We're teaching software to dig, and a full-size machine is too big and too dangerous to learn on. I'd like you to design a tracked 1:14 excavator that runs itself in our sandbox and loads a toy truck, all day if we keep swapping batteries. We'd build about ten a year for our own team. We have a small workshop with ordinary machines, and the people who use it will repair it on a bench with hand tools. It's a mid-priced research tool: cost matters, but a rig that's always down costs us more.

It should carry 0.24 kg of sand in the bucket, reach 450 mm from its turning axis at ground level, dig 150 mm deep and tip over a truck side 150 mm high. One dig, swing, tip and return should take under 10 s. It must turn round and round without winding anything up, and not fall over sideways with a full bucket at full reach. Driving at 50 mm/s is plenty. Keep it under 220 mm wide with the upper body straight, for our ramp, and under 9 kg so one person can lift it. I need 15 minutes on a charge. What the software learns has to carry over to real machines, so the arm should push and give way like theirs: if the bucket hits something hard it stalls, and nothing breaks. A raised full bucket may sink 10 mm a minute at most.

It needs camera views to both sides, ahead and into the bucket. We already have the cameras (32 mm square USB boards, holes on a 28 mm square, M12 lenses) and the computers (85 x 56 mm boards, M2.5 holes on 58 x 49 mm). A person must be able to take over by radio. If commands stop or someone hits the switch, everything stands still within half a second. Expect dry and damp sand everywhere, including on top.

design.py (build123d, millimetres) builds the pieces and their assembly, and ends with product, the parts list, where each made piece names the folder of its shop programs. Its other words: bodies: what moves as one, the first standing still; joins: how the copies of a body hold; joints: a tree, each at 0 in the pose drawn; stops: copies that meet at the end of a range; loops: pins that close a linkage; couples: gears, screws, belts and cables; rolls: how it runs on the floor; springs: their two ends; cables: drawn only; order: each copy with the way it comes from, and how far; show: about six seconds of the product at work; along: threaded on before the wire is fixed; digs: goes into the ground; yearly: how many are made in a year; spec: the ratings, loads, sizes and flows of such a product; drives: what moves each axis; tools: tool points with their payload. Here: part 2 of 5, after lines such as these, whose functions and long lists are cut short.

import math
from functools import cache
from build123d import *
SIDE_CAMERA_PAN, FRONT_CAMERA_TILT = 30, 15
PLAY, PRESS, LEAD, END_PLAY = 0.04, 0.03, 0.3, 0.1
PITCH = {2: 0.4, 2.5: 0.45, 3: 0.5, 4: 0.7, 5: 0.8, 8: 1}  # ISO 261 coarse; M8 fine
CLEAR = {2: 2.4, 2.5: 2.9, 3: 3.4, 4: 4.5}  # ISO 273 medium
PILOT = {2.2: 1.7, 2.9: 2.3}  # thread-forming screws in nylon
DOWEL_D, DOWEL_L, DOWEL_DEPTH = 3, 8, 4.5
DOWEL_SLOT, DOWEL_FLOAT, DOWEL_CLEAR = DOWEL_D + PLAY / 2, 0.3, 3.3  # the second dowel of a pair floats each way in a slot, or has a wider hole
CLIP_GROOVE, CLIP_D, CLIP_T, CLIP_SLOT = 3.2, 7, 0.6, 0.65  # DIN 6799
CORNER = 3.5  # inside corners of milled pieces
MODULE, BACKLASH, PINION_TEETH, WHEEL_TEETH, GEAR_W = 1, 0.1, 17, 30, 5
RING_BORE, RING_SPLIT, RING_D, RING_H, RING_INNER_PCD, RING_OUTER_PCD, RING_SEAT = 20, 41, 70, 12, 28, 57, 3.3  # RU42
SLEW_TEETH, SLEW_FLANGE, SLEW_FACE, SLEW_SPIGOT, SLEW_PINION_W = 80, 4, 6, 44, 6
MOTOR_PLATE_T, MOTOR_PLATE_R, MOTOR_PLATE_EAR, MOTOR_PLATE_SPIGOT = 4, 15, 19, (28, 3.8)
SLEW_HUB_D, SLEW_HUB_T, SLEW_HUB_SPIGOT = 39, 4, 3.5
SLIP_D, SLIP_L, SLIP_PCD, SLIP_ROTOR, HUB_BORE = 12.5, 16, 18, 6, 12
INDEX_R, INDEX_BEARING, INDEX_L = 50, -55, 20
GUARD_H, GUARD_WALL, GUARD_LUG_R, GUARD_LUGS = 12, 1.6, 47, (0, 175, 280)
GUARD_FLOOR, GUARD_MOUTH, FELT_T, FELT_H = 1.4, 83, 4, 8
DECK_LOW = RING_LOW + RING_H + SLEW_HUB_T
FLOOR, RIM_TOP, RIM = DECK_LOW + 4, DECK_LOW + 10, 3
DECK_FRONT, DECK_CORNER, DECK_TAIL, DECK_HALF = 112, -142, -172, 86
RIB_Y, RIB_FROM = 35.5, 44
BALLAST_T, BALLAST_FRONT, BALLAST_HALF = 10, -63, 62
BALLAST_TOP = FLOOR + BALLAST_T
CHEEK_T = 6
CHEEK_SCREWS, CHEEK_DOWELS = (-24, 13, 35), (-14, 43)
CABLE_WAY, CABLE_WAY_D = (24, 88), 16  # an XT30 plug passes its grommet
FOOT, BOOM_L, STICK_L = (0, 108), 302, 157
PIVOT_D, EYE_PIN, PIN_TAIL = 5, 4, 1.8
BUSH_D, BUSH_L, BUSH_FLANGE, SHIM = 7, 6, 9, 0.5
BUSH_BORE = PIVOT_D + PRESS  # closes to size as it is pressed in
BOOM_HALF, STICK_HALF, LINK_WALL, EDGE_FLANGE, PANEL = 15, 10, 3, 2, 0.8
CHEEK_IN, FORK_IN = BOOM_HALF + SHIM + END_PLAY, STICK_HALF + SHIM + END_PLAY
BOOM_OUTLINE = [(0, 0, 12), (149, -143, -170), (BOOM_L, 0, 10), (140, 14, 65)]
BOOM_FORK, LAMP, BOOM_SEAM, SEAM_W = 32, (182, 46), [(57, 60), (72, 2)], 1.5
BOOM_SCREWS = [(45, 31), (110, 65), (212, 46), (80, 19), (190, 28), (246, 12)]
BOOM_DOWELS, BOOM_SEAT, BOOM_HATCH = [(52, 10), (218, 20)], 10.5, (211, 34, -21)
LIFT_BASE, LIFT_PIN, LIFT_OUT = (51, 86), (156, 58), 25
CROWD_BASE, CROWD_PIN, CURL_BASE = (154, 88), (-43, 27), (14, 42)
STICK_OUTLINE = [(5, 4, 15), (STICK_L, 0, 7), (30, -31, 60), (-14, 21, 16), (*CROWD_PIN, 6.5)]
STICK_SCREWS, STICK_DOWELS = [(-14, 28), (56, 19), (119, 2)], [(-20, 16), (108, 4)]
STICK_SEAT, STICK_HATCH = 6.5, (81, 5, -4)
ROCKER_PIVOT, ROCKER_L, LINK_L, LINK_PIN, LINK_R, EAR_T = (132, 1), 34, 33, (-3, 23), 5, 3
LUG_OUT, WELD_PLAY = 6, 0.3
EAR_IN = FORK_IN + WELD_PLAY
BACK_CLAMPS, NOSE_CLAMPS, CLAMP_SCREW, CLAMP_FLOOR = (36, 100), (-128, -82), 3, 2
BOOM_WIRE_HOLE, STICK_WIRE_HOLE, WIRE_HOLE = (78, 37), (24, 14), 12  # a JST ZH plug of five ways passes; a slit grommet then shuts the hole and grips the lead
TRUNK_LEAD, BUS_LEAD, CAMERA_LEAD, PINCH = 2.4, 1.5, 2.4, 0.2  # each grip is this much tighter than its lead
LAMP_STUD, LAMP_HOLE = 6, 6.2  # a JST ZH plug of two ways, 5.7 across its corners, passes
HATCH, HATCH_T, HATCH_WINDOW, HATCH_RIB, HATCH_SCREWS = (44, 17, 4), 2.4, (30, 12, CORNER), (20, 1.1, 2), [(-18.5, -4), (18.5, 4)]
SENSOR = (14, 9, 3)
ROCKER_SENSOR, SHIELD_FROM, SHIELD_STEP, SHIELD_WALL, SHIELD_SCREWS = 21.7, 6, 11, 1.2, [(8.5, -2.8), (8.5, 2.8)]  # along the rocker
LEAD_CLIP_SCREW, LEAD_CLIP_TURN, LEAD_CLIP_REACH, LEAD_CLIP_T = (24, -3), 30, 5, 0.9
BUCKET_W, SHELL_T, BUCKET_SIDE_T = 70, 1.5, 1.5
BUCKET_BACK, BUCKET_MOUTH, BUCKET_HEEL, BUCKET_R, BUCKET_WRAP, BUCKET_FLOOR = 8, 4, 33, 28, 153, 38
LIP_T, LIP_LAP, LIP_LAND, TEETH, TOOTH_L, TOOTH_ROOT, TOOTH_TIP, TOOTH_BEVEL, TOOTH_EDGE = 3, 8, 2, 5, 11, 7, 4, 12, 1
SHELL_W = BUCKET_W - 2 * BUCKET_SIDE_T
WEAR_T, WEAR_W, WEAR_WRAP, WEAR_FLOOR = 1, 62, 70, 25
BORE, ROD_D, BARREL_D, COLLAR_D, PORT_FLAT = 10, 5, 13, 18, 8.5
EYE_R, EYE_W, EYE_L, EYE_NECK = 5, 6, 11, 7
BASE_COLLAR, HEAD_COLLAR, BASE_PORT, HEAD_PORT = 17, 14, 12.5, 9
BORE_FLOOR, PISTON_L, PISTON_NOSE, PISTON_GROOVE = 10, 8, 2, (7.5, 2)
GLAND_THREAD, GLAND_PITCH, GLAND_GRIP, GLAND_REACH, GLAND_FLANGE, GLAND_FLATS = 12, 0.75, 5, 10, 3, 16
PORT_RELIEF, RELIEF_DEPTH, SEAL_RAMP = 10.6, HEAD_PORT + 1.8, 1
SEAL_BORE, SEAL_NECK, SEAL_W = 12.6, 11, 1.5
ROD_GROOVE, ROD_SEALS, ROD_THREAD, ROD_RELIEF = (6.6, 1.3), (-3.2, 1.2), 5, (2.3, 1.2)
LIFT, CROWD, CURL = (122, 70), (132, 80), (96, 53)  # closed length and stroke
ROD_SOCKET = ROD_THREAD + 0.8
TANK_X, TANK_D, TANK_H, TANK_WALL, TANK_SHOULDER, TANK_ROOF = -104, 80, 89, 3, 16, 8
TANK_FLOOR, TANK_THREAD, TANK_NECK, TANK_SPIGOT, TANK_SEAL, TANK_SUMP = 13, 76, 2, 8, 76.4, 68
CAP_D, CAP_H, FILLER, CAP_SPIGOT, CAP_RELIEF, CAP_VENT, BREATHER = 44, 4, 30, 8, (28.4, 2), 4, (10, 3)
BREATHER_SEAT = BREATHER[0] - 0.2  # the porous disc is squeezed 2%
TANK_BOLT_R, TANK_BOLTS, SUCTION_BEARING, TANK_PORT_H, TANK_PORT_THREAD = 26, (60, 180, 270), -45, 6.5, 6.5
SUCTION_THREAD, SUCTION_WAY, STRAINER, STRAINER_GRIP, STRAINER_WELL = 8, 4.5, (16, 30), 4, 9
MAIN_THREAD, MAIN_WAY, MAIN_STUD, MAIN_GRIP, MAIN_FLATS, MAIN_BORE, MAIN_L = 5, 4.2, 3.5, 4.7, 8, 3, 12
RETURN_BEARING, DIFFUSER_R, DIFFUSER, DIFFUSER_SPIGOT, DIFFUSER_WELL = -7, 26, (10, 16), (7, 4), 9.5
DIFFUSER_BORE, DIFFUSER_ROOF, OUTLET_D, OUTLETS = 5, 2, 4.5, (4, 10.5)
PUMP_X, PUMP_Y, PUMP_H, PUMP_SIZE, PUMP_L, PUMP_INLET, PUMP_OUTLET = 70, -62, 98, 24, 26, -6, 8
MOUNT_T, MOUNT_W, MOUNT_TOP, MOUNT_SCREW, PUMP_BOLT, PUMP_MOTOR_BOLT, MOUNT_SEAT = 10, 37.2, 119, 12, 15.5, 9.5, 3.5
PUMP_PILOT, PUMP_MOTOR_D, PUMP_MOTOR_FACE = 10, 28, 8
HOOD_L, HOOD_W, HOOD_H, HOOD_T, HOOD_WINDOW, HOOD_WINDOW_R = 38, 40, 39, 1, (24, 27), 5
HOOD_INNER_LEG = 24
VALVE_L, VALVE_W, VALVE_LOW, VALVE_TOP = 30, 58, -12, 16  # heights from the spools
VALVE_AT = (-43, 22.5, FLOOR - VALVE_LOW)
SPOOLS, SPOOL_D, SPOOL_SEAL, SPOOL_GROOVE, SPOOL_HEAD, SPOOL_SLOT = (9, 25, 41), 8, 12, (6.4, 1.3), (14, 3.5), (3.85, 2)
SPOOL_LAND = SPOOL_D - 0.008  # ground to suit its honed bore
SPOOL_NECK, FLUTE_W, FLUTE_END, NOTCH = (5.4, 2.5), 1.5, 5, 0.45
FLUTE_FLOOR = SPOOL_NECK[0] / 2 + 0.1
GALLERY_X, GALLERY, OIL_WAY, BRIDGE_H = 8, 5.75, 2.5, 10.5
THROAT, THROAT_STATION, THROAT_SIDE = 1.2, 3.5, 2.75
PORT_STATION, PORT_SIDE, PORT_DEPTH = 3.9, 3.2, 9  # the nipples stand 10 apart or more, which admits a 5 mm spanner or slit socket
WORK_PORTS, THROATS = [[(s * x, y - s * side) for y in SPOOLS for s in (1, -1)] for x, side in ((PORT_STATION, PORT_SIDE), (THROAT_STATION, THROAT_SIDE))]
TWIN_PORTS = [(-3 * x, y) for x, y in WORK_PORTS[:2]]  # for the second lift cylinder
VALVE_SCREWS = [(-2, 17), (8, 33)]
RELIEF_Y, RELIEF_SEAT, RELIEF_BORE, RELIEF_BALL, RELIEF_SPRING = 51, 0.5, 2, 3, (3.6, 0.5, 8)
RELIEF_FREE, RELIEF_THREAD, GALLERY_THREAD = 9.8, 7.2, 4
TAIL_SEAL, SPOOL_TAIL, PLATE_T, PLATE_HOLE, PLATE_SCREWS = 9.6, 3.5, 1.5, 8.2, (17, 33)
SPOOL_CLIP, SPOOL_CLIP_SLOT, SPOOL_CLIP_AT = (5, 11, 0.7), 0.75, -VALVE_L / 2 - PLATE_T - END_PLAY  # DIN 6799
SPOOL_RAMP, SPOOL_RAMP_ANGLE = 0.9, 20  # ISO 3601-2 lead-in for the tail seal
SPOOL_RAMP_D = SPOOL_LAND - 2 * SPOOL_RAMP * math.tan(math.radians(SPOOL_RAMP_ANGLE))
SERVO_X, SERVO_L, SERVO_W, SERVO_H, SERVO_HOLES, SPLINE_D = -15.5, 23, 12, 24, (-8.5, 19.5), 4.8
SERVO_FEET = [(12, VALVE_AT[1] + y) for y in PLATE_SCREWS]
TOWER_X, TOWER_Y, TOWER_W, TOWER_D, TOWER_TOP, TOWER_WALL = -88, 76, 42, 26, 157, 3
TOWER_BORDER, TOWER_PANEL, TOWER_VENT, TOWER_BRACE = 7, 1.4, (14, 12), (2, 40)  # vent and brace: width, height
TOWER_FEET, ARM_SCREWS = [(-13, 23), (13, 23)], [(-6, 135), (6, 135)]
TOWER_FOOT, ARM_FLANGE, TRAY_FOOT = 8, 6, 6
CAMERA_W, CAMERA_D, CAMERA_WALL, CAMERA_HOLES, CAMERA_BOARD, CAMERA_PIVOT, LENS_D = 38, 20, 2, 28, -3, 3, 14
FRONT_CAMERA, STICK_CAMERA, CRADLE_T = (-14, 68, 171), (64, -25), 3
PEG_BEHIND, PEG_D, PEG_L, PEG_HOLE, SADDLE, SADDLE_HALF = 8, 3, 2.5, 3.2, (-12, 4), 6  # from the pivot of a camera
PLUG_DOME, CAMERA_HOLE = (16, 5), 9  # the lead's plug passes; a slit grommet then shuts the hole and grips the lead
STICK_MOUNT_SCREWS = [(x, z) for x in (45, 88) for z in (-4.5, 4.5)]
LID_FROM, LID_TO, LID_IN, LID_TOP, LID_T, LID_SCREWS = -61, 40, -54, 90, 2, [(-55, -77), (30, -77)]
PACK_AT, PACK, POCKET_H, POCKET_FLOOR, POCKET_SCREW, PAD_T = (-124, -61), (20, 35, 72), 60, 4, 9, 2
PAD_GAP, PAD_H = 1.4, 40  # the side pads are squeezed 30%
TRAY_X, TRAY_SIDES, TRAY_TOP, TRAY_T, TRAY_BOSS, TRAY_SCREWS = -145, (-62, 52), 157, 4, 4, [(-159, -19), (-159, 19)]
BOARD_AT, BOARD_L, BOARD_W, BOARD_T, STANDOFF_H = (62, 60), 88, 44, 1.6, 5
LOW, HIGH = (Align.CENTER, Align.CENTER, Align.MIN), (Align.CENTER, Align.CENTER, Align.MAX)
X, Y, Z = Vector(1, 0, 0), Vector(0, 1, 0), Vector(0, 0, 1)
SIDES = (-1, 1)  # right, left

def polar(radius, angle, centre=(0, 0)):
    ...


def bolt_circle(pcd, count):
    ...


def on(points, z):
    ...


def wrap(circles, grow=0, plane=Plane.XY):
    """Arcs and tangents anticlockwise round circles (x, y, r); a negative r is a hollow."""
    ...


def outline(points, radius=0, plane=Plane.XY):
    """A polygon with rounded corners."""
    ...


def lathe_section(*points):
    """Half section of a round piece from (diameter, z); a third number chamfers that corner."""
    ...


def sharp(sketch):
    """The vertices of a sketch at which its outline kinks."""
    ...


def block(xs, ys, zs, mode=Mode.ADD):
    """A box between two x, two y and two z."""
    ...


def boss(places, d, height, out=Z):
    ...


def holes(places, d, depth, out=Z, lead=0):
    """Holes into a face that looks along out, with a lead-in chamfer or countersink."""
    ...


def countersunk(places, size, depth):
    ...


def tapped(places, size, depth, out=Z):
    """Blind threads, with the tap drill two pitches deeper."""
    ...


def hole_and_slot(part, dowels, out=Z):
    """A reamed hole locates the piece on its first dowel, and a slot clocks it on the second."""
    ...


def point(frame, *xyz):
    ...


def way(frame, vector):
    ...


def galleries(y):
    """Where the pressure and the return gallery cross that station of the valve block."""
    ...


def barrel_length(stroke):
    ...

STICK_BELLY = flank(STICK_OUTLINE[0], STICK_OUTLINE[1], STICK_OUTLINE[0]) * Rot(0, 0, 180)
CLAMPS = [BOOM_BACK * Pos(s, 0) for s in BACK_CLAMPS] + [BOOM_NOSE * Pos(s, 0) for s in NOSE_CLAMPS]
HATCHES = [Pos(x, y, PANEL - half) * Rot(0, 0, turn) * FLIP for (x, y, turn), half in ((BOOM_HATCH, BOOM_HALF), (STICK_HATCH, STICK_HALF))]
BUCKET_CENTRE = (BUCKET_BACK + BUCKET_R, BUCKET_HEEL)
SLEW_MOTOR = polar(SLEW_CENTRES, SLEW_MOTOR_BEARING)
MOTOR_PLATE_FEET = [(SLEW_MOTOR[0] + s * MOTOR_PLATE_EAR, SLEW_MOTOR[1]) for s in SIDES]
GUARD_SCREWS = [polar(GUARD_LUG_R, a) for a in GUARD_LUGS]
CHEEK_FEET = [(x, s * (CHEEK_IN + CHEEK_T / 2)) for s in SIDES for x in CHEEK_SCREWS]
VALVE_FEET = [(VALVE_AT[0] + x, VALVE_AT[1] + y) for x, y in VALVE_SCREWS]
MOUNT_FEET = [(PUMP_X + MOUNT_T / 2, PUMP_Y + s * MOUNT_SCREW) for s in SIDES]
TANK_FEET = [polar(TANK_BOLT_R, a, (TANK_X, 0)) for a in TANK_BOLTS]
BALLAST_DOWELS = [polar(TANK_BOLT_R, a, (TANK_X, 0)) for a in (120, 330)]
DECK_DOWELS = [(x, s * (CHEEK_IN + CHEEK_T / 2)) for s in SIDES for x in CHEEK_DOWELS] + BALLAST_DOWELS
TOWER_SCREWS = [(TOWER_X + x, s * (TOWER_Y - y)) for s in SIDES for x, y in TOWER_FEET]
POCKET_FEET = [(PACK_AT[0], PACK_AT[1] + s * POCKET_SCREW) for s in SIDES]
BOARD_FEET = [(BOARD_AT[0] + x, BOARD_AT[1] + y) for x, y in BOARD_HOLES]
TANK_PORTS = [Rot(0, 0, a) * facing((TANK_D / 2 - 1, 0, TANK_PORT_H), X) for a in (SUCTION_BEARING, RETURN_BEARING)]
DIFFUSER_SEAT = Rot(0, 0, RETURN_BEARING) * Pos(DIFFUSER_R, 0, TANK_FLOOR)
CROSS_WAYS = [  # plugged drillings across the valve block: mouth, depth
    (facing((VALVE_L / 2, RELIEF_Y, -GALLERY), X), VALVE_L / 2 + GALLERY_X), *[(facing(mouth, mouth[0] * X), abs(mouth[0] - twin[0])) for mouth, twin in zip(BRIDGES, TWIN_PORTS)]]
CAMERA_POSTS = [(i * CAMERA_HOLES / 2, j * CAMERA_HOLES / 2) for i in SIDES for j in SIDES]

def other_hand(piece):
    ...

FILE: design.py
def make_slew_hub():
    spigot, top = RING_BORE - PLAY, SLEW_HUB_T + SLEW_HUB_SPIGOT
    with BuildPart() as part:
        revolve(lathe_section((0, -SLEW_HUB_SPIGOT), (spigot, -SLEW_HUB_SPIGOT, 0.5), (spigot, 0), (SLEW_HUB_D, 0, LEAD), (SLEW_HUB_D, SLEW_HUB_T, LEAD), (spigot, SLEW_HUB_T), (spigot, top, 0.5), (0, top)))
        holes([(0, 0, -SLEW_HUB_SPIGOT)], HUB_BORE, top + SLEW_HUB_SPIGOT, -Z, LEAD)
        holes(on(bolt_circle(RING_INNER_PCD, 6), SLEW_HUB_T), CLEAR[3], SLEW_HUB_T)
    return part.part


def make_slew_guard():
    """A pan under the deck that shuts the slew gears in; the mouth in its floor passes the teeth, and runs on a felt strip below them."""
    room = [(*at, MODULE * (teeth + 2) / 2 + gap) for at, teeth, gap in (((0, 0), SLEW_TEETH, 1.5), (SLEW_MOTOR, PINION_TEETH, 1))]
    with BuildPart() as part:
        extrude(wrap(room, GUARD_WALL), -GUARD_H)
        chamfer(part.edges().group_by(Axis.Z)[0], 1)
        boss(on(GUARD_SCREWS, 0), 8, GUARD_H, -Z)
        extrude(wrap(room), GUARD_FLOOR - GUARD_H, mode=Mode.SUBTRACT)
        holes([(0, 0, -GUARD_H)], GUARD_MOUTH, GUARD_FLOOR, -Z, 0.6)
        holes(on(GUARD_SCREWS, 0), PILOT[2.9], GUARD_H)
    return part.part


def deck_plan(inset=0):
    with BuildSketch() as plan:
        with BuildLine():
            Polyline((DECK_CORNER, -DECK_HALF), (DECK_FRONT, -DECK_HALF), (DECK_FRONT, DECK_HALF), (DECK_CORNER, DECK_HALF))
            ThreePointArc((DECK_CORNER, DECK_HALF), (DECK_TAIL, 0), (DECK_CORNER, -DECK_HALF))
        make_face()
        fillet(plan.vertices(), RIM + CORNER)
        if inset:
            offset(amount=-inset)
    return plan.sketch


def make_deck():
    """A shallow tray with a rib on each side of the boom's well."""
    floor = FLOOR - DECK_LOW
    with BuildPart() as part:
        extrude(Pos(0, 0, DECK_LOW) * deck_plan(), RIM_TOP - DECK_LOW)
        with BuildSketch(Plane.XY.offset(FLOOR)) as tray:
            add(deck_plan(RIM))
            for s in SIDES:
                SlotCenterPoint((DECK_FRONT, s * RIB_Y), (RIB_FROM, s * RIB_Y), RIM, mode=Mode.SUBTRACT)
            fillet(sharp(tray), CORNER)
        extrude(amount=RIM_TOP - FLOOR, mode=Mode.SUBTRACT)
        holes([(0, 0, FLOOR)], RING_BORE, floor)
        holes(on([SLEW_MOTOR], FLOOR), MOTOR_PLATE_SPIGOT[0], floor)
        holes(on(DECK_DOWELS, FLOOR), DOWEL_D, floor, lead=LEAD)
        holes(on(bolt_circle(RING_INNER_PCD, 6) + GUARD_SCREWS + CHEEK_FEET + VALVE_FEET + MOUNT_FEET, FLOOR), CLEAR[3], floor)
        holes(on(TANK_FEET, FLOOR), CLEAR[4], floor)
        holes(on(LID_SCREWS + POCKET_FEET + BOARD_FEET + SERVO_FEET + MOTOR_PLATE_FEET, FLOOR), 3, floor)
        holes(on([polar(INDEX_R, INDEX_BEARING)], FLOOR), 5, floor)
    return part.part


def make_counterweight():
    """Steel plate in the tail, notched for the towers and the battery. One dowel locates it; the other clocks it in a wider hole."""
    behind = TOWER_X - TOWER_W / 2 - 1
    keep = [(BALLAST_FRONT, -BALLAST_HALF), (BALLAST_FRONT, BALLAST_HALF), (behind, BALLAST_HALF), (behind, 78), (DECK_TAIL, 78), (DECK_TAIL, -40), (behind, -40), (behind, -BALLAST_HALF)]
    with BuildPart() as part:
        with BuildSketch() as plan:
            add(deck_plan(RIM + 1))
            add(outline(keep), mode=Mode.INTERSECT)
            fillet(sharp(plan), 2)
        extrude(amount=BALLAST_T)
        holes(on(TANK_FEET, BALLAST_T), CLEAR[4], BALLAST_T)
        holes(on(BALLAST_DOWELS[:1], 0), DOWEL_D, BALLAST_T, -Z, LEAD)
        holes(on(BALLAST_DOWELS[1:], 0), DOWEL_CLEAR, BALLAST_T, -Z, LEAD)
        holes(on(TOWER_SCREWS + TRAY_SCREWS, BALLAST_T), 3, BALLAST_T)
    return part.part


@cache
def make_cheek():
    """Carries the boom's foot and, at its nose, a lift cylinder; two dowels line it up with the other cheek."""
    with BuildPart() as part:
        extrude(wrap([(LIFT_BASE[0], DECK_LOW - 6, 6), (*LIFT_BASE, 6), (41, 96, -6), (*FOOT, 11), (-24, 107, 6), (-24, DECK_LOW - 6, 6)]), CHEEK_T / 2, both=True)
        split(bisect_by=Plane((0, FLOOR, 0), z_dir=Y))
        holes(on([FOOT], CHEEK_T / 2), PIVOT_D, CHEEK_T, lead=LEAD)
        holes(on([LIFT_BASE], CHEEK_T / 2), EYE_PIN, CHEEK_T, lead=LEAD)
        holes(on([CABLE_WAY], CHEEK_T / 2), CABLE_WAY_D, CHEEK_T)
        tapped([(x, FLOOR, 0) for x in CHEEK_SCREWS], 3, 7, -Y)
        hole_and_slot(part, [(x, FLOOR, 0) for x in CHEEK_DOWELS], -Y)
    return part.part


# ---------------------------------------------------------------- arm


def link_half(circles, half, lug, solid, proud, seams=()):
    """The right half of a hollow link: edge flanges round a sunk side, bosses inside, a cylinder's lug on its back."""
    gap = EYE_W / 2 + END_PLAY
    with BuildPart() as part:
        extrude(wrap(circles), half)
        with BuildSketch(Plane.XY.offset(gap)) as back:
            add(wrap(circles))
            add(wrap(lug))
            fillet(sharp(back), CORNER)
        extrude(amount=LUG_OUT - gap)
        for inset, z, depth, bosses, ribs in ((LINK_WALL, 0, half - LINK_WALL, solid, ()), (EDGE_FLANGE, half - PANEL, PANEL, proud, seams)):
            with BuildSketch(Plane.XY.offset(z)) as pocket:
                add(wrap(circles, -inset))
                for x, y, radius in bosses:
                    with Locations(Pos(x, y) * Rot(0, 0, 90)):
                        Circle(radius, mode=Mode.SUBTRACT)
                for ends in ribs:
                    add(wrap(on(ends, SEAM_W / 2)), mode=Mode.SUBTRACT)
                fillet(sharp(pocket), CORNER)
            extrude(amount=depth, mode=Mode.SUBTRACT)
    return part.part


@cache
def boom_half():
    x, y = CROWD_BASE
    lug = [(x, y, EYE_R), (x - 34, y - 16, 2), (x - 8, y - 19, EYE_R)]
    solid = [(0, 0, 14), (*LIFT_PIN, 6), (BOOM_L, 0, BOOM_FORK + LINK_WALL), *on(BOOM_SCREWS + BOOM_DOWELS, 4)]
    with BuildPart() as part:
        add(link_half(BOOM_OUTLINE, BOOM_HALF, lug, solid, [(0, 0, 13), (*LIFT_PIN, 7), (BOOM_L, 0, 11)], [BOOM_SEAM]))
        holes([(BOOM_L, 0, 0)], 2 * BOOM_FORK, FORK_IN, -Z)
        holes([(0, 0, BOOM_HALF)], BUSH_D, BOOM_HALF, lead=LEAD)
        holes([(BOOM_L, 0, BOOM_HALF)], PIVOT_D, BOOM_HALF, lead=LEAD)
        holes([(*LIFT_PIN, BOOM_HALF), (*CROWD_BASE, LUG_OUT)], EYE_PIN, BOOM_HALF, lead=LEAD)
        holes(on([LAMP], BOOM_HALF), LAMP_HOLE, BOOM_HALF)
        for clamp in CLAMPS:
            holes([point(clamp, 0, 0, CLAMP_SCREW)], 2, LINK_WALL + 1, way(clamp, Y))
    return part.part


@cache
def stick_half():
    x, y = CURL_BASE
    lug = [(x, y, EYE_R), (x - 26, y - 11, 2), (x - 3, y - 18, EYE_R)]
    solid = [(-30, 0, 45), (STICK_L, 0, 54), (*STICK_SCREWS[1], 4)]
    with BuildPart() as part:
        add(link_half(STICK_OUTLINE, STICK_HALF, lug, solid, [(0, 0, 14), (*CROWD_PIN, 9), (STICK_L, 0, 44)]))
        extrude(wrap([(*CROWD_PIN, 9), (-32, 4, 7)]), EYE_W / 2 + END_PLAY, mode=Mode.SUBTRACT)
        holes([(0, 0, STICK_HALF), (STICK_L, 0, STICK_HALF)], BUSH_D, STICK_HALF, lead=LEAD)
        holes([(*CROWD_PIN, STICK_HALF), (*ROCKER_PIVOT, STICK_HALF), (*CURL_BASE, LUG_OUT)], EYE_PIN, STICK_HALF, lead=LEAD)
        holes([point(STICK_BELLY, x, 0, z) for x, z in STICK_MOUNT_SCREWS if z > 0], 2, LINK_WALL + 1, way(STICK_BELLY, -Y))
    return part.part


def tapped_half(half, screws, dowels):
    with BuildPart() as part:
        add(half)
        tapped(on(screws, 0), 2.5, 6.4, -Z)
        holes(on(dowels, 0), DOWEL_D, DOWEL_DEPTH, -Z, LEAD)
    return part.part


def screwed_half(half, width, screws, dowels, seat, wire_hole, hatch):
    with BuildPart() as part:
        add(other_hand(half))
        hole_and_slot(part, on(dowels, 0))
        holes(on(screws, -width), CLEAR[2.5], width, -Z)
        holes(on(screws, -width), 5, width - seat, -Z)
        holes(on([wire_hole], PANEL - width), WIRE_HOLE, LINK_WALL, -Z, 0.5)
        with BuildSketch(Plane(hatch)):
            RectangleRounded(*HATCH_WINDOW)
        extrude(amount=PANEL - LINK_WALL, mode=Mode.SUBTRACT)
        holes([point(hatch, *at) for at in HATCH_SCREWS], 2, LINK_WALL, -Z)
    return part.part


def make_right_boom_half():
    return tapped_half(boom_half(), BOOM_SCREWS, BOOM_DOWELS)


def make_left_boom_half():
    return screwed_half(boom_half(), BOOM_HALF, BOOM_SCREWS, BOOM_DOWELS, BOOM_SEAT, BOOM_WIRE_HOLE, HATCHES[0])


def make_right_stick_half():
    with BuildPart() as part:
        add(tapped_half(stick_half(), STICK_SCREWS, STICK_DOWELS))
        holes(on([LEAD_CLIP_SCREW], STICK_HALF), 2, LINK_WALL)
    return part.part


def make_left_stick_half():
    return screwed_half(stick_half(), STICK_HALF, STICK_SCREWS, STICK_DOWELS, STICK_SEAT, STICK_WIRE_HOLE, HATCHES[1])


def lead_grip(start, end):
    """A groove along x that presses a bus lead onto the face under it."""
    block((start, end), [s * (BUS_LEAD + PINCH) / 2 for s in SIDES], (0, BUS_LEAD - PINCH), Mode.SUBTRACT)


@cache
def make_hatch():
    """Carries a link's tilt sensor on its inside, so that every plug comes out with it, and grips the lead that goes on to the next link."""
    length, width, depth = HATCH_RIB
    with BuildPart() as part:
        with BuildSketch():
            RectangleRounded(*HATCH)
        extrude(amount=HATCH_T)
        chamfer(part.edges().group_by(Axis.Z)[-1], 0.8)
        with GridLocations(0, HATCH_WINDOW[1] - width - 0.3, 1, 2):
            Box(length, width, depth, align=HIGH)
        chamfer(part.edges().group_by(Axis.Z)[0].filter_by(Axis.X), LEAD)
        lead_grip(SENSOR[0] / 2 + 1, HATCH[0] / 2)
        holes(on(HATCH_SCREWS, HATCH_T), CLEAR[2], HATCH_T)
    return part.part


def make_sensor_shield():
    """Shuts in the rocker's sensor and its plug; skirts over the rocker's edges take the knocks, and its two screws grip the lead between them."""
    inside, roof, end = LINK_R + 0.15, SENSOR[2] + 0.2, ROCKER_SENSOR + SENSOR[0] / 2 + 0.3
    across = (-inside - SHIELD_WALL, inside + SHIELD_WALL)
    with BuildPart() as part:
        block((SHIELD_STEP, end + SHIELD_WALL), across, (-EAR_T / 2, roof + SHIELD_WALL))
        chamfer(part.edges().group_by(Axis.Z)[-1], 0.8)
        block((SHIELD_FROM, SHIELD_STEP), across, (-EAR_T / 2, HATCH_T))
        block((0, ROCKER_L), (-inside, inside), (-EAR_T, 0), Mode.SUBTRACT)
        block((SHIELD_STEP + SHIELD_WALL, end), (-inside, inside), (0, roof), Mode.SUBTRACT)
        lead_grip(SHIELD_FROM, ROCKER_SENSOR)
        holes(on(SHIELD_SCREWS, HATCH_T), CLEAR[2], HATCH_T)
    return part.part


@cache
def make_hose_clamp():
    """Hoses and cables slide in it as the boom lifts."""
    with BuildPart() as part:
        block((-2.5, 2.5), (0, 4.6), (-BOOM_HALF - 1.6, BOOM_HALF + 1.6))
        block((-3, 3), (CLAMP_FLOOR, 5), (-5, 5), Mode.SUBTRACT)
        for s in SIDES:
            block((-3, 3), (0, 3.3), (s * 6.1, s * (BOOM_HALF + 0.3)), Mode.SUBTRACT)
        holes([(0, CLAMP_FLOOR, s * CLAMP_SCREW) for s in SIDES], CLEAR[2], CLAMP_FLOOR, Y)
    return part.part


@cache
def make_bush():
    with BuildPart() as part:
        revolve(lathe_section((0, -BUSH_L), (BUSH_D + PRESS, -BUSH_L, LEAD), (BUSH_D + PRESS, 0), (BUSH_FLANGE, 0), (BUSH_FLANGE, SHIM), (0, SHIM)))
        holes([(0, 0, -BUSH_L)], BUSH_BORE, BUSH_L + SHIM, -Z, LEAD)
    return part.part


@cache
def make_pin_spacer():
    length = LIFT_OUT - EYE_W / 2 - BOOM_HALF - END_PLAY
    with BuildPart() as part:
        revolve(lathe_section((0, 0), (11, 0), (11, 2), (8, 4), (8, length, LEAD), (0, length)))
        holes([(0, 0, length)], EYE_PIN + 0.1, length, lead=LEAD)
    return part.part


def pin(d, grip):
    """A hardened and ground pin with an E-clip's groove at each end of its grip."""
    seat, shank = grip / 2 + END_PLAY, d - PLAY
    end = [(CLIP_GROOVE, seat), (CLIP_GROOVE, seat + CLIP_SLOT), (shank, seat + CLIP_SLOT), (shank, seat + PIN_TAIL, 0.4), (0, seat + PIN_TAIL)]
    with BuildPart() as part:
        revolve(lathe_section((0, 0), (shank, 0), (shank, seat), *end))
        mirror(about=Plane.XY)
    return part.part


FOOT_GRIP, STICK_GRIP, EAR_GRIP = 2 * (CHEEK_IN + CHEEK_T), 2 * BOOM_HALF, 2 * (EAR_IN + EAR_T + WELD_PLAY)
LIFT_GRIP, LUG_GRIP, TAIL_GRIP = 2 * (LIFT_OUT + END_PLAY) + EYE_W, 2 * LUG_OUT, 2 * STICK_HALF


def make_foot_pin():
    return pin(PIVOT_D, FOOT_GRIP)


def make_stick_pin():
    return pin(PIVOT_D, STICK_GRIP)


def make_bucket_pin():
    return pin(PIVOT_D, EAR_GRIP)


@cache
def make_lift_pin():
    return pin(EYE_PIN, LIFT_GRIP)


@cache
def make_lug_pin():
    return pin(EYE_PIN, LUG_GRIP)


@cache
def make_axle_pin():
    """Axle of each idler, and the pin in the stick's tail."""
    return pin(EYE_PIN, TAIL_GRIP)


@cache
def make_link_pin():
    return pin(EYE_PIN, EAR_GRIP)


@cache
def make_rocker():
    with BuildPart() as part:
        extrude(wrap([(0, 0, LINK_R), (ROCKER_L, 0, LINK_R)]), EAR_T)
        holes([(0, 0, EAR_T), (ROCKER_L, 0, EAR_T)], EYE_PIN, EAR_T, lead=LEAD)
        holes(on(SHIELD_SCREWS, EAR_T), 2, EAR_T)
    return part.part


def make_bucket_link():
    """Waisted link, forked for the rod's eye."""
    gap = EYE_W / 2 + END_PLAY
    with BuildPart() as part:
        extrude(wrap([(0, 0, LINK_R), (LINK_L / 2, -43, -40), (LINK_L, 0, LINK_R), (LINK_L / 2, 43, -40)]), FORK_IN - END_PLAY, both=True)
        extrude(outline([(-10, -gap), (9, -gap), (9, gap), (-10, gap)], 2.2, Plane.XZ), LINK_R + 1, both=True, mode=Mode.SUBTRACT)
        holes(on([(0, 0), (LINK_L, 0)], FORK_IN - END_PLAY), EYE_PIN, 2 * FORK_IN, lead=LEAD)
    return part.part


def bucket_section(inset=0):
    """The bucket seen from the side: back plate, heel and floor, closed across the mouth."""
    heel = [polar(BUCKET_R - inset, 180 - BUCKET_WRAP * k / 2, BUCKET_CENTRE) for k in range(3)]
    with BuildSketch() as sketch:
        with BuildLine():
            ThreePointArc(*heel[::-1])
            Polyline(heel[0], (BUCKET_BACK + inset, BUCKET_MOUTH), polar(BUCKET_FLOOR, 90 - BUCKET_WRAP, heel[2]), heel[2])
        make_face()
    return sketch.sketch


def rolled(outer, thickness, angle, floor, width, back=0):
    """Plate that runs along the bucket's floor, round its heel by an angle, and down its back."""
    with BuildPart() as part:
        with BuildSketch():
            with BuildLine():
                ends = []
                for radius in (outer, outer - thickness):
                    heel = [polar(radius, 180 - BUCKET_WRAP + angle * k / 2, BUCKET_CENTRE) for k in (2, 1, 0)]
                    ends.append(((heel[0][0], heel[0][1] - back), polar(floor, 90 - BUCKET_WRAP, heel[2])))
                    if back:
                        Line(ends[-1][0], heel[0])
                    ThreePointArc(*heel)
                    Line(heel[2], ends[-1][1])
                for outside, inside in zip(*ends):
                    Line(outside, inside)
            make_face()
        extrude(amount=width / 2, both=True)
    return part.part


def make_bucket_shell():
    return rolled(BUCKET_R, SHELL_T, BUCKET_WRAP, BUCKET_FLOOR, SHELL_W, BUCKET_HEEL - BUCKET_MOUTH)


def make_wear_plate():
    return rolled(BUCKET_R + WEAR_T, WEAR_T, WEAR_WRAP, WEAR_FLOOR, WEAR_W)


@cache
def make_bucket_side():
    with BuildPart() as part:
        extrude(bucket_section(), BUCKET_SIDE_T, dir=Z)
    return part.part


@cache
def make_bucket_ear():
    with BuildPart() as part:
        extrude(wrap([(0, 0, 6.5), (BUCKET_BACK + 2, BUCKET_MOUTH + 4, 1), (BUCKET_BACK + 2, BUCKET_HEEL - 1, 1), (*LINK_PIN, 5.5)]), EAR_T)
        split(bisect_by=Plane((BUCKET_BACK, 0, 0), z_dir=-X))
        holes([(0, 0, EAR_T)], PIVOT_D, EAR_T)
        holes(on([LINK_PIN], EAR_T), EYE_PIN, EAR_T)
    return part.part


def make_bucket_lip():
    """Plate under the floor's edge, with five bevelled teeth."""
    tip = LIP_LAND + TOOTH_L
    tooth = outline([(LIP_LAND, -TOOTH_ROOT / 2), (tip, -TOOTH_TIP / 2), (tip, TOOTH_TIP / 2), (LIP_LAND, TOOTH_ROOT / 2)])
    with BuildPart() as part:
        with BuildSketch():
            with Locations((-LIP_LAP, 0)):
                Rectangle(LIP_LAP + LIP_LAND, SHELL_W, align=(Align.MIN, Align.CENTER))
            with GridLocations(0, (SHELL_W - TOOTH_ROOT) / (TEETH - 1), 1, TEETH):
                add(tooth)
        extrude(amount=LIP_T)
        bevel = [(tip, TOOTH_EDGE), (tip, LIP_T), (tip - (LIP_T - TOOTH_EDGE) / math.tan(math.radians(TOOTH_BEVEL)), LIP_T)]
        extrude(outline(bevel, plane=Plane.XZ), BUCKET_W, both=True, mode=Mode.SUBTRACT)
    return part.part


# ---------------------------------------------------------------- hydraulics


def barrel(stroke):
    """Eye, port collars and tube in one piece; the bore is relieved so that the piston's seal passes the head port untouched."""
    end = barrel_length(stroke)
    step = (COLLAR_D - BARREL_D) / 2
    with BuildPart() as part:
        revolve(lathe_section(
            (0, -EYE_R), (2 * EYE_R, -EYE_R, 2.8), (2 * EYE_R, EYE_NECK), (COLLAR_D, EYE_NECK, 1), (COLLAR_D, BASE_COLLAR), (BARREL_D, BASE_COLLAR),
            (BARREL_D, end - HEAD_COLLAR), (COLLAR_D, end - HEAD_COLLAR), (COLLAR_D, end, LEAD), (0, end)))
        for s in SIDES:
            block((-EYE_R, EYE_R), (s * EYE_W / 2, s * COLLAR_D), (-EYE_R, EYE_NECK - 0.3), Mode.SUBTRACT)
        block((PORT_FLAT, PORT_FLAT + step), (-EYE_R, EYE_R), (0, end), Mode.SUBTRACT)
        holes([(0, 0, end)], BORE, end - BORE_FLOOR)
        ramp = end - RELIEF_DEPTH
        revolve(lathe_section((0, ramp - SEAL_RAMP), (BORE, ramp - SEAL_RAMP), (PORT_RELIEF, ramp), (PORT_RELIEF, end), (0, end)), mode=Mode.SUBTRACT)
        holes([(0, 0, end)], GLAND_THREAD - GLAND_PITCH, GLAND_GRIP + 2.4)
        holes([(0, 0, end)], GLAND_THREAD, GLAND_GRIP + 1.2)
        holes([(0, 0, end)], SEAL_BORE, SEAL_W, lead=LEAD)
        holes([(PORT_FLAT, 0, BASE_PORT), (PORT_FLAT, 0, end - HEAD_PORT)], 3, PORT_FLAT - 3, X)
        holes([(0, EYE_W / 2, 0)], EYE_PIN, EYE_W, Y, LEAD)
    return part.part


@cache
def make_lift_barrel():
    return barrel(LIFT[1])


def make_crowd_barrel():
    return barrel(CROWD[1])


def make_curl_barrel():
    return barrel(CURL[1])


def rod_length(closed):
    return closed - BORE_FLOOR - PISTON_L - EYE_L


def rod(closed):
    """Ground rod with an M3 stud at each end; z = 0 is the piston's shoulder."""
    length, (neck, relief) = rod_length(closed), ROD_RELIEF
    end = [(0, -ROD_THREAD), (3, -ROD_THREAD, 0.4), (3, -relief), (neck, -relief), (neck, 0), (ROD_D - PLAY, 0, LEAD)]
    with BuildPart() as part:
        revolve(lathe_section(*end, *[(d, length - z, *cut) for d, z, *cut in end[::-1]]))
    return part.part


@cache
def make_lift_rod():
    return rod(LIFT[0])


def make_crowd_rod():
    return rod(CROWD[0])


def make_curl_rod():
    return rod(CURL[0])


def groove(d, width, z, mouth):
    """Section of a ring groove, from its floor d to the diameter mouth."""
    return lathe_section((d, z - width / 2), (mouth, z - width / 2), (mouth, z + width / 2), (d, z + width / 2))


PISTON_SEAL = (PISTON_NOSE - PISTON_L) / 2


@cache
def make_piston():
    """Its nose meets the bore's floor before the seal reaches the port."""
    back = PISTON_NOSE - PISTON_L
    with BuildPart() as part:
        revolve(lathe_section((0, -PISTON_L), (6, -PISTON_L, LEAD), (6, back), (BORE - 0.06, back, LEAD), (BORE - 0.06, 0, LEAD), (0, 0)))
        revolve(groove(*PISTON_GROOVE, PISTON_SEAL, BORE), mode=Mode.SUBTRACT)
        tapped([(0, 0, 0)], 3, ROD_SOCKET)
    return part.part


@cache
def make_gland():
    """Guides the rod, and carries its seal and wiper."""
    with BuildPart() as part:
        revolve(lathe_section(
            (0, -GLAND_REACH), (7.5, -GLAND_REACH, LEAD), (7.5, -GLAND_GRIP), (GLAND_THREAD, -GLAND_GRIP, 0.5), (GLAND_THREAD, -SEAL_W), (SEAL_NECK, -SEAL_W),
            (SEAL_NECK, 0), (COLLAR_D - 0.5, 0), (COLLAR_D - 0.5, GLAND_FLANGE), (0, GLAND_FLANGE)))
        holes([(0, 0, -GLAND_REACH)], ROD_D, GLAND_REACH + GLAND_FLANGE, -Z, LEAD)
        for z in ROD_SEALS:
            revolve(groove(*ROD_GROOVE, z, ROD_D - 1), mode=Mode.SUBTRACT)
        for s in SIDES:
            block((-COLLAR_D, COLLAR_D), (s * GLAND_FLATS / 2, s * COLLAR_D), (0, GLAND_FLANGE), Mode.SUBTRACT)
    return part.part


@cache
def make_rod_eye():
    with BuildPart() as part:
        extrude(wrap([(0, 0, EYE_R), (0, -EYE_L - 3, 3)], plane=Plane.XZ), EYE_W / 2, both=True)
        split(bisect_by=Plane.XY.offset(-EYE_L))
        holes([(0, EYE_W / 2, 0)], EYE_PIN, EYE_W, Y, LEAD)
        tapped([(0, 0, -EYE_L)], 3, ROD_SOCKET, -Z)
    return part.part


def make_tank_floor():
    """Screws into the tank; suction and return are drilled through its rim, and the strainer stands in its middle, under the filler."""
    neck, top = TANK_FLOOR + TANK_NECK, TANK_FLOOR + TANK_SPIGOT
    with BuildPart() as part:
        revolve(lathe_section((0, 0), (TANK_D, 0, 0.5), (TANK_D, TANK_FLOOR), (TANK_THREAD - 2, TANK_FLOOR), (TANK_THREAD - 2, neck), (TANK_THREAD, neck), (TANK_THREAD, top, 0.7), (0, top)))
        holes([(0, 0, top)], TANK_SUMP, TANK_SPIGOT)
        tapped([(*polar(TANK_BOLT_R, a), 0) for a in TANK_BOLTS], 4, 7.1, -Z)
        suction, back = TANK_PORTS
        for port, size in ((suction, SUCTION_THREAD), (back, MAIN_THREAD)):
            with Locations(port):
                Box(2 * TANK_PORT_H, 20, 2, align=LOW, mode=Mode.SUBTRACT)
            tapped([port.position], size, TANK_PORT_THREAD, way(port, Z))
        holes([suction.position], SUCTION_WAY, TANK_D / 2 - 1, way(suction, Z))
        holes([(0, 0, TANK_FLOOR)], SUCTION_THREAD, STRAINER_GRIP)
        holes([(0, 0, TANK_FLOOR)], SUCTION_THREAD - PITCH[SUCTION_THREAD], STRAINER_WELL)
        holes([back.position], MAIN_WAY, TANK_D / 2 - 1 - DIFFUSER_R, way(back, Z))
        holes([DIFFUSER_SEAT.position], DIFFUSER_SPIGOT[0], DIFFUSER_WELL, lead=LEAD)
    return part.part

def make_diffuser():
    """A blind thimble over the return; its four outlets look along the tank's wall, away from strainer and surface."""
    (d, height), (seat, grip) = DIFFUSER, DIFFUSER_SPIGOT
    with BuildPart() as part:
        revolve(lathe_section((0, -grip), (seat + PRESS, -grip, LEAD), (seat + PRESS, 0), (d, 0), (d, height), (0, height)))
        holes([(0, 0, -grip)], DIFFUSER_BORE, grip + height - DIFFUSER_ROOF, -Z)
        holes([(0, d / 2, z) for z in OUTLETS], OUTLET_D, d, Y)
    return part.part


def make_tank():
    inside, grip = TANK_D - 2 * TANK_WALL, TANK_SPIGOT + 1
    with BuildPart() as part:
        Cylinder(TANK_D / 2, TANK_H, align=LOW)
        fillet(part.edges().sort_by(Axis.Z)[-1], TANK_SHOULDER)
        with BuildPart(mode=Mode.SUBTRACT) as room:
            Cylinder(inside / 2, TANK_H - TANK_ROOF, align=LOW)
            fillet(room.edges().sort_by(Axis.Z)[-1], TANK_SHOULDER - TANK_ROOF)
        holes([(0, 0, 0)], TANK_THREAD, grip, -Z)
        holes([(0, 0, 0)], TANK_SEAL, TANK_NECK, -Z, LEAD)
        revolve(groove(TANK_SEAL, 2, grip + 1, inside - 1), mode=Mode.SUBTRACT)
        holes([(0, 0, TANK_H)], FILLER, TANK_ROOF)
    return part.part


def make_tank_cap():
    neck, relief = CAP_RELIEF
    with BuildPart() as part:
        revolve(lathe_section((0, -CAP_SPIGOT), (FILLER, -CAP_SPIGOT, 1), (FILLER, -relief), (neck, -relief), (neck, 0), (CAP_D, 0), (CAP_D, CAP_H, 0.8), (0, CAP_H)))
        holes([(0, 0, CAP_H)], CAP_VENT, CAP_H + CAP_SPIGOT)
        holes([(0, 0, CAP_H)], BREATHER_SEAT, BREATHER[1])
    return part.part


def make_valve_block():
    """Pressure runs under the spools' rear necks and return over their front ones; the work ports' throats meet each bore 45 degrees to either side of its top.
    Two bridges over the boom's spool share its oil between the lift cylinders. At the far end a cross drilling takes the pressure under the relief valve, which spills into the return."""
    top = VALVE_TOP
    with BuildPart() as part:
        block((-VALVE_L / 2, VALVE_L / 2), (0, VALVE_W), (VALVE_LOW, top))
        holes([(VALVE_L / 2, y, 0) for y in SPOOLS], SPOOL_D, VALVE_L, X, 0.5)
        holes([(-VALVE_L / 2, y, 0) for y in SPOOLS], TAIL_SEAL, SPOOL_GROOVE[1], -X)
        tapped([(-VALVE_L / 2, y, 0) for y in PLATE_SCREWS], 2.5, 5.2, -X)
        holes(galleries(0), MAIN_WAY, VALVE_W, -Y)
        for y, out in ((0, -Y), (VALVE_W, Y)):
            holes(galleries(y), MAIN_THREAD, MAIN_GRIP, out)
        for mouth, depth in CROSS_WAYS:
            holes([mouth.position], OIL_WAY, depth, way(mouth, Z))
            holes([mouth.position], 3, GALLERY_THREAD, way(mouth, Z))
        holes(on(WORK_PORTS + TWIN_PORTS, top), 3, GALLERY_THREAD)
        holes(on(WORK_PORTS, top), OIL_WAY, PORT_DEPTH)
        holes(on(TWIN_PORTS, top), OIL_WAY, top - BRIDGE_H + 1.5)
        holes(on(THROATS, top), THROAT, top - 1.8)
        for d, depth in ((5, RELIEF_THREAD), (5 - PITCH[5], top - RELIEF_SEAT), (RELIEF_BORE, top + GALLERY)):
            holes([(GALLERY_X, RELIEF_Y, top)], d, depth)
        tapped(on(VALVE_SCREWS, VALVE_LOW), 3, 7, -Z)
    return part.part


def make_seal_plate():
    """Keeps the rear seals in; they go on from behind, and so pass no port."""
    with BuildPart() as part:
        extrude(wrap([(SPOOLS[0], 0, 7.5), (SPOOLS[-1], 0, 7.5)]), PLATE_T)
        holes([(x, 0, PLATE_T) for x in SPOOLS], PLATE_HOLE, PLATE_T)
        holes([(x, 0, PLATE_T) for x in PLATE_SCREWS], CLEAR[2.5], PLATE_T)
    return part.part


SPOOL_GROOVES = [((SPOOL_CLIP[0], SPOOL_CLIP_SLOT), SPOOL_CLIP_AT - SPOOL_CLIP_SLOT / 2), (SPOOL_NECK, -GALLERY_X), (SPOOL_NECK, GALLERY_X), (SPOOL_GROOVE, SPOOL_SEAL)]
FLUTES = [(s * out, neck * GALLERY_X, neck * (FLUTE_W / 2 - FLUTE_END)) for out, neck in ((X, -1), (Y, 1)) for s in SIDES]  # side of the spool, from, to


@cache
def make_spool():
    """Two opposite flutes run from the pressure neck, and two between them from the return neck, so the oil presses it to no side.
    Centred, its lands shut the work ports; turned, vee notches meter the oil before the flutes open.
    One ramp leads the tail seal onto its end, and another out of the clip's groove, whose outer wall stays square for the clip."""
    half, land, (head, height), (slot, depth) = VALVE_L / 2, SPOOL_LAND, SPOOL_HEAD, SPOOL_SLOT
    root, tail = SPOOL_D / 2 - NOTCH, -half - SPOOL_TAIL
    with BuildPart() as part:
        revolve(lathe_section(
            (0, tail), (SPOOL_RAMP_D, tail), (land, tail + SPOOL_RAMP), (land, SPOOL_CLIP_AT), (SPOOL_RAMP_D, SPOOL_CLIP_AT), (land, SPOOL_CLIP_AT + SPOOL_RAMP),
            (land, half), (head, half), (head, half + height, LEAD), (0, half + height)))
        for size, z in SPOOL_GROOVES:
            revolve(groove(*size, z, SPOOL_D + 1), mode=Mode.SUBTRACT)
        for out, neck, end in FLUTES:
            extrude(wrap([(neck, 0, FLUTE_W / 2), (end, 0, FLUTE_W / 2)], plane=Plane(FLUTE_FLOOR * out, Z, out)), SPOOL_D / 2, mode=Mode.SUBTRACT)
            for z in (-THROAT_STATION, THROAT_STATION):
                notch = outline([(z, root), (z + 1, root + 1), (z - 1, root + 1)], plane=Plane((0, 0, 0), Z, Z.cross(out)))
                extrude(notch, SPOOL_D / 2, both=True, mode=Mode.SUBTRACT)
        block((-head, head), (-slot / 2, slot / 2), (half + height - depth, half + height), Mode.SUBTRACT)
    return part.part


def make_servo_bracket():
    """Lifts out upward with its servos, and the oil stays shut in."""
    face, (_, side, axis) = SERVO_X + 6, VALVE_AT
    span = (side, side + SPOOLS[0] + SPOOLS[2])
    with BuildPart() as part:
        block((face, face + 6), span, (FLOOR, axis + 23))
        block((face, face + 16), span, (FLOOR, axis - SERVO_W / 2 - 0.3))
        block((face, SERVO_FEET[0][0] + 4), span, (FLOOR, FLOOR + 4))
        for y in SPOOLS:
            with Locations((face, side + y, axis + (SERVO_L - SERVO_W) / 2)):
                Box(20, SERVO_W + 0.6, SERVO_L + 0.6, mode=Mode.SUBTRACT)
        holes([(face, side + y, axis + z) for y in SPOOLS for z in SERVO_HOLES], PILOT[2.2], 6, -X)
        holes(on(SERVO_FEET, FLOOR + 4), CLEAR[3], 4)
    return part.part


def make_pump_mount():
    """The pump stands on one face and its motor on the other; the seats that centre them are bored in one set-up."""
    low, high, half = FLOOR - PUMP_H, MOUNT_TOP - PUMP_H, MOUNT_W / 2
    with BuildPart() as part:
        extrude(outline([(-half, low), (half, low), (half, high), (-half, high)], 2), MOUNT_T)
        holes([(0, 0, 0)], PUMP_PILOT, MOUNT_T, -Z)
        holes([(0, 0, MOUNT_T)], PUMP_MOTOR_D, MOUNT_T - PUMP_MOTOR_FACE, lead=LEAD)
        tapped([(0, s * PUMP_BOLT, 0) for s in SIDES], 3, 5.8, -Z)
        holes([(s * PUMP_MOTOR_BOLT, 0, 0) for s in SIDES], CLEAR[3], MOUNT_T, -Z)
        holes([(s * PUMP_MOTOR_BOLT, 0, 0) for s in SIDES], 6, MOUNT_SEAT, -Z)
        for y, out in ((low, -Y), (high, Y)):
            tapped([(s * MOUNT_SCREW, y, MOUNT_T / 2) for s in SIDES], 3, 7, out)
    return part.part


HOOD_WINDOW_AT = (MOUNT_T + HOOD_WINDOW[0] / 2, -20.5)


def make_motor_hood():
    """Bent hood over the pump motor, open at the front, with a cooling window on its outer side."""
    with BuildPart() as part:
        with BuildSketch(Plane.YZ):
            for grow, mode in ((HOOD_T, Mode.ADD), (0, Mode.SUBTRACT)):
                with Locations((0, grow)):
                    RectangleRounded(HOOD_W - 2 * (HOOD_T - grow), 2 * HOOD_H, HOOD_T + grow, align=(Align.CENTER, Align.MAX), mode=mode)
        extrude(amount=HOOD_L)
        split(bisect_by=Plane.XY.offset(HOOD_T - HOOD_H))
        block((0, HOOD_L), (0, HOOD_W), (HOOD_T - HOOD_INNER_LEG, -HOOD_H), Mode.SUBTRACT)
        with BuildSketch(Plane.XZ):
            with Locations(HOOD_WINDOW_AT):
                RectangleRounded(*HOOD_WINDOW, HOOD_WINDOW_R)
        extrude(amount=HOOD_W, mode=Mode.SUBTRACT)
        holes([(MOUNT_T / 2, s * MOUNT_SCREW, HOOD_T) for s in SIDES], CLEAR[3], HOOD_T)
    return part.part


# ---------------------------------------------------------------- cameras and electrics


@cache
def make_camera_tower():
    """Hollow post that straddles the deck's rim; its foot is screwed to the ballast. One of two holes in its top takes the camera's peg, and sets the pan."""
    x, y, rim = TOWER_W / 2, TOWER_D / 2, TOWER_Y - DECK_HALF
    half, low, high = x - TOWER_BORDER, BALLAST_TOP + TOWER_FOOT + 1, TOWER_TOP - TOWER_BORDER
    with BuildPart() as part:
        with BuildSketch(Plane.XY.offset(FLOOR)):
            RectangleRounded(TOWER_W, TOWER_D, 2)
        extrude(amount=TOWER_TOP - FLOOR)
        chamfer(part.edges().group_by(Axis.Z)[-1], 0.8)
        extrude(outline([(2 - x, y - 2), (x - 2, y - 2), (x - 2, y + 20), (2 - x, y + 20)], 2, Plane.XY.offset(BALLAST_TOP)), TOWER_FOOT)
        block((TOWER_WALL - x, x - TOWER_WALL), (TOWER_WALL - y, y - TOWER_WALL), (FLOOR, TOWER_TOP - TOWER_WALL), Mode.SUBTRACT)
        block((-x, x), (rim - 0.3, rim + RIM + 0.3), (FLOOR, RIM_TOP + 0.3), Mode.SUBTRACT)
        for s in SIDES:
            extrude(outline([(-half, low), (half, low), (half, high), (-half, high)], 3, Plane.XZ.offset(s * y)), TOWER_PANEL, both=True, mode=Mode.SUBTRACT)
        vent = [*[(s * TOWER_VENT[0] / 2, low + 2) for s in SIDES], (0, low + 2 + TOWER_VENT[1])]
        extrude(outline(vent, 1.5, Plane.XZ.offset(y)), -TOWER_WALL, mode=Mode.SUBTRACT)
        brace = on([(half, low), (-half, low + TOWER_BRACE[1])], TOWER_BRACE[0] / 2)
        extrude(wrap(brace, plane=Plane.XZ.offset(-y)), TOWER_PANEL)
        boss([(1 - x, *at) for at in ARM_SCREWS], 7, 7, X)
        holes([(-x, *at) for at in ARM_SCREWS], PILOT[2.9], 8, -X)
        holes([(0, -CAMERA_PIVOT, TOWER_TOP), *on(TOWER_FEET, BALLAST_TOP + TOWER_FOOT)], CLEAR[3], TOWER_FOOT)
        holes([(*polar(PEG_BEHIND, 90 + s * SIDE_CAMERA_PAN, (0, -CAMERA_PIVOT)), TOWER_TOP) for s in SIDES], PEG_HOLE, TOWER_WALL, lead=LEAD)
    return part.part


def make_camera_arm():
    """Reaches forward from the left tower, and cradles the front camera."""
    x, y, z = FRONT_CAMERA
    root, low, half = TOWER_X + TOWER_W / 2, z - 29, CAMERA_W / 2 + CRADLE_T
    near, far = TOWER_Y - 11, TOWER_Y + 11
    with BuildPart() as part:
        extrude(outline([(root, near), (x - 20, y - half), (x + 16, y - half), (x + 16, y + half), (x - 20, y + half), (root, far)], plane=Plane.XY.offset(low)), 4)
        block((root, root + ARM_FLANGE), (near, far), (low - 14, low))
        extrude(outline([(root, low - 14), (x, low), (root, low)], plane=Plane.XZ.offset(-TOWER_Y)), 1.5, both=True)
        for face in (y + half, y - half + CRADLE_T):
            extrude(wrap([(x - 18, low + 2, 1.5), (x + 14, low + 2, 1.5), (x, z, 5)], plane=Plane.XZ.offset(-face)), CRADLE_T)
        seat = Pos(*FRONT_CAMERA) * Rot(0, FRONT_CAMERA_TILT, 0) * Pos(0, 0, -CAMERA_W / 2)  # a saddle sets the tilt
        rear, front = [tuple(point(seat, reach, 0)[::2]) for reach in SADDLE]
        extrude(outline([rear, (rear[0], low + 2), (front[0], low + 2), front], plane=Plane.XZ.offset(-y)), SADDLE_HALF, both=True)
        holes([point(seat, -PEG_BEHIND, 0)], PEG_HOLE, PEG_L + 0.5, way(seat, Z), LEAD)
        holes([(x, y + half, z)], CLEAR[3], 2 * half, Y)
        holes([(root + ARM_FLANGE, TOWER_Y + across, up) for across, up in ARM_SCREWS], CLEAR[3], ARM_FLANGE, X)
    return part.part


def make_stick_cradle():
    x, y = STICK_CAMERA
    half = CAMERA_W / 2 + CRADLE_T
    plan = [(x - 24, STICK_HALF), (x - 13, half), (x + 12, half), (x + 29, STICK_HALF)]
    with BuildPart() as part:
        extrude(outline(plan + [(a, -b) for a, b in plan[::-1]], plane=Plane.XZ), CRADLE_T)
        for face in (-half, half - CRADLE_T):
            extrude(wrap([(x + 9, -1.5, 1), (x - 11, -1.5, 1), (x, y, 5)], plane=Plane.XY.offset(face)), CRADLE_T)
        block([x + reach for reach in SADDLE], (0, y + CAMERA_W / 2), (-SADDLE_HALF, SADDLE_HALF))  # a saddle sets the tilt
        holes([(x - PEG_BEHIND, y + CAMERA_W / 2, 0)], PEG_HOLE, PEG_L + 0.5, -Y, LEAD)
        holes([(x, y, half)], CLEAR[3], 2 * half)
        holes([(a, 0, b) for a, b in STICK_MOUNT_SCREWS], CLEAR[2], CRADLE_T, Y)
    return part.part


@cache
def make_camera_case():
    """Looks along x; it is screwed on by its floor or by both sides, and clocked by a peg."""
    front, back, inside = CAMERA_D / 2, CAMERA_WALL - CAMERA_D / 2, CAMERA_W / 2 - CAMERA_WALL
    with BuildPart() as part:
        with BuildSketch(Plane.YZ.offset(back)):
            RectangleRounded(CAMERA_W, CAMERA_W, 2.5)
        extrude(amount=front - back)
        chamfer(part.edges().group_by(Axis.X)[-1], 0.8)
        block((back, front - CAMERA_WALL), (-inside, inside), (-inside, inside), Mode.SUBTRACT)
        for y, z in CAMERA_POSTS:
            block((CAMERA_BOARD + BOARD_T, front - CAMERA_WALL), (y - math.copysign(2.5, y), math.copysign(inside, y)), (z - math.copysign(2.5, z), math.copysign(inside, z)))
        holes([(CAMERA_BOARD + BOARD_T, *at) for at in CAMERA_POSTS], PILOT[2.2], 6, -X)
        for out in (Y, -Y, -Z):
            boss([CAMERA_PIVOT * X + inside * out], 7, 6, -out)
            holes([CAMERA_PIVOT * X + CAMERA_W / 2 * out], PILOT[2.9], 8, out)
        boss([(CAMERA_PIVOT - PEG_BEHIND, 0, -CAMERA_W / 2)], PEG_D, PEG_L, -Z)
        boss([(front, 0, 0)], LENS_D + 7, 1.5, X)
        holes([(front + 1.5, 0, 0)], LENS_D + 0.6, CAMERA_WALL + 1.5, X, 0.5)
    return part.part


@cache
def make_camera_back():
    """Its posts press the camera's board into the case; a dome over the plug carries the lead's grommet."""
    back, (dome, depth) = -CAMERA_D / 2, PLUG_DOME
    with BuildPart() as part:
        with BuildSketch(Plane.YZ.offset(back)):
            RectangleRounded(CAMERA_W, CAMERA_W, 2.5)
        extrude(amount=CAMERA_WALL)
        boss([(back, 0, 0)], dome, depth, -X)
        chamfer(part.edges().group_by(Axis.X)[0], 1)
        holes([(back + CAMERA_WALL, 0, 0)], dome - 2 * CAMERA_WALL, depth, X)
        holes([(back - depth, 0, 0)], CAMERA_HOLE, CAMERA_WALL, -X)
        boss([(back, *at) for at in CAMERA_POSTS], 5.4, CAMERA_BOARD - back, X)
        holes([(back, *at) for at in CAMERA_POSTS], 2.5, CAMERA_D, -X)
    return part.part


def make_side_lid():
    """Covers the pump's controller and the receiver."""
    edge = -DECK_HALF - 0.3 - LID_T
    with BuildPart() as part:
        extrude(outline([(LID_FROM, edge), (LID_TO - 10, edge), (LID_TO, edge + 12), (LID_TO, LID_IN), (LID_FROM, LID_IN)], 1, Plane.XY.offset(LID_TOP)), -LID_T)
        block((LID_FROM + 1, LID_TO - 11), (edge, edge + LID_T), (FLOOR, LID_TOP))
        boss(on(LID_SCREWS, FLOOR), 8, LID_TOP - FLOOR)
        holes(on(LID_SCREWS, LID_TOP), CLEAR[3], LID_TOP - FLOOR)
    return part.part


def make_battery_pocket():
    """A foam pad on each broad wall grips the pack."""
    with BuildPart() as part:
        with BuildSketch():
            RectangleRounded(PACK[0] + 2 * PAD_GAP + 4, PACK[1] + 5, 2)
        extrude(amount=POCKET_H)
        with Locations((0, 0, POCKET_FLOOR)):
            Box(PACK[0] + 2 * PAD_GAP, PACK[1] + 1, POCKET_H, align=LOW, mode=Mode.SUBTRACT)
        chamfer(part.faces().sort_by(Axis.Z)[-1].inner_wires()[0].edges(), 0.8)
        countersunk([(0, s * POCKET_SCREW, POCKET_FLOOR) for s in SIDES], 3, POCKET_FLOOR)
    return part.part
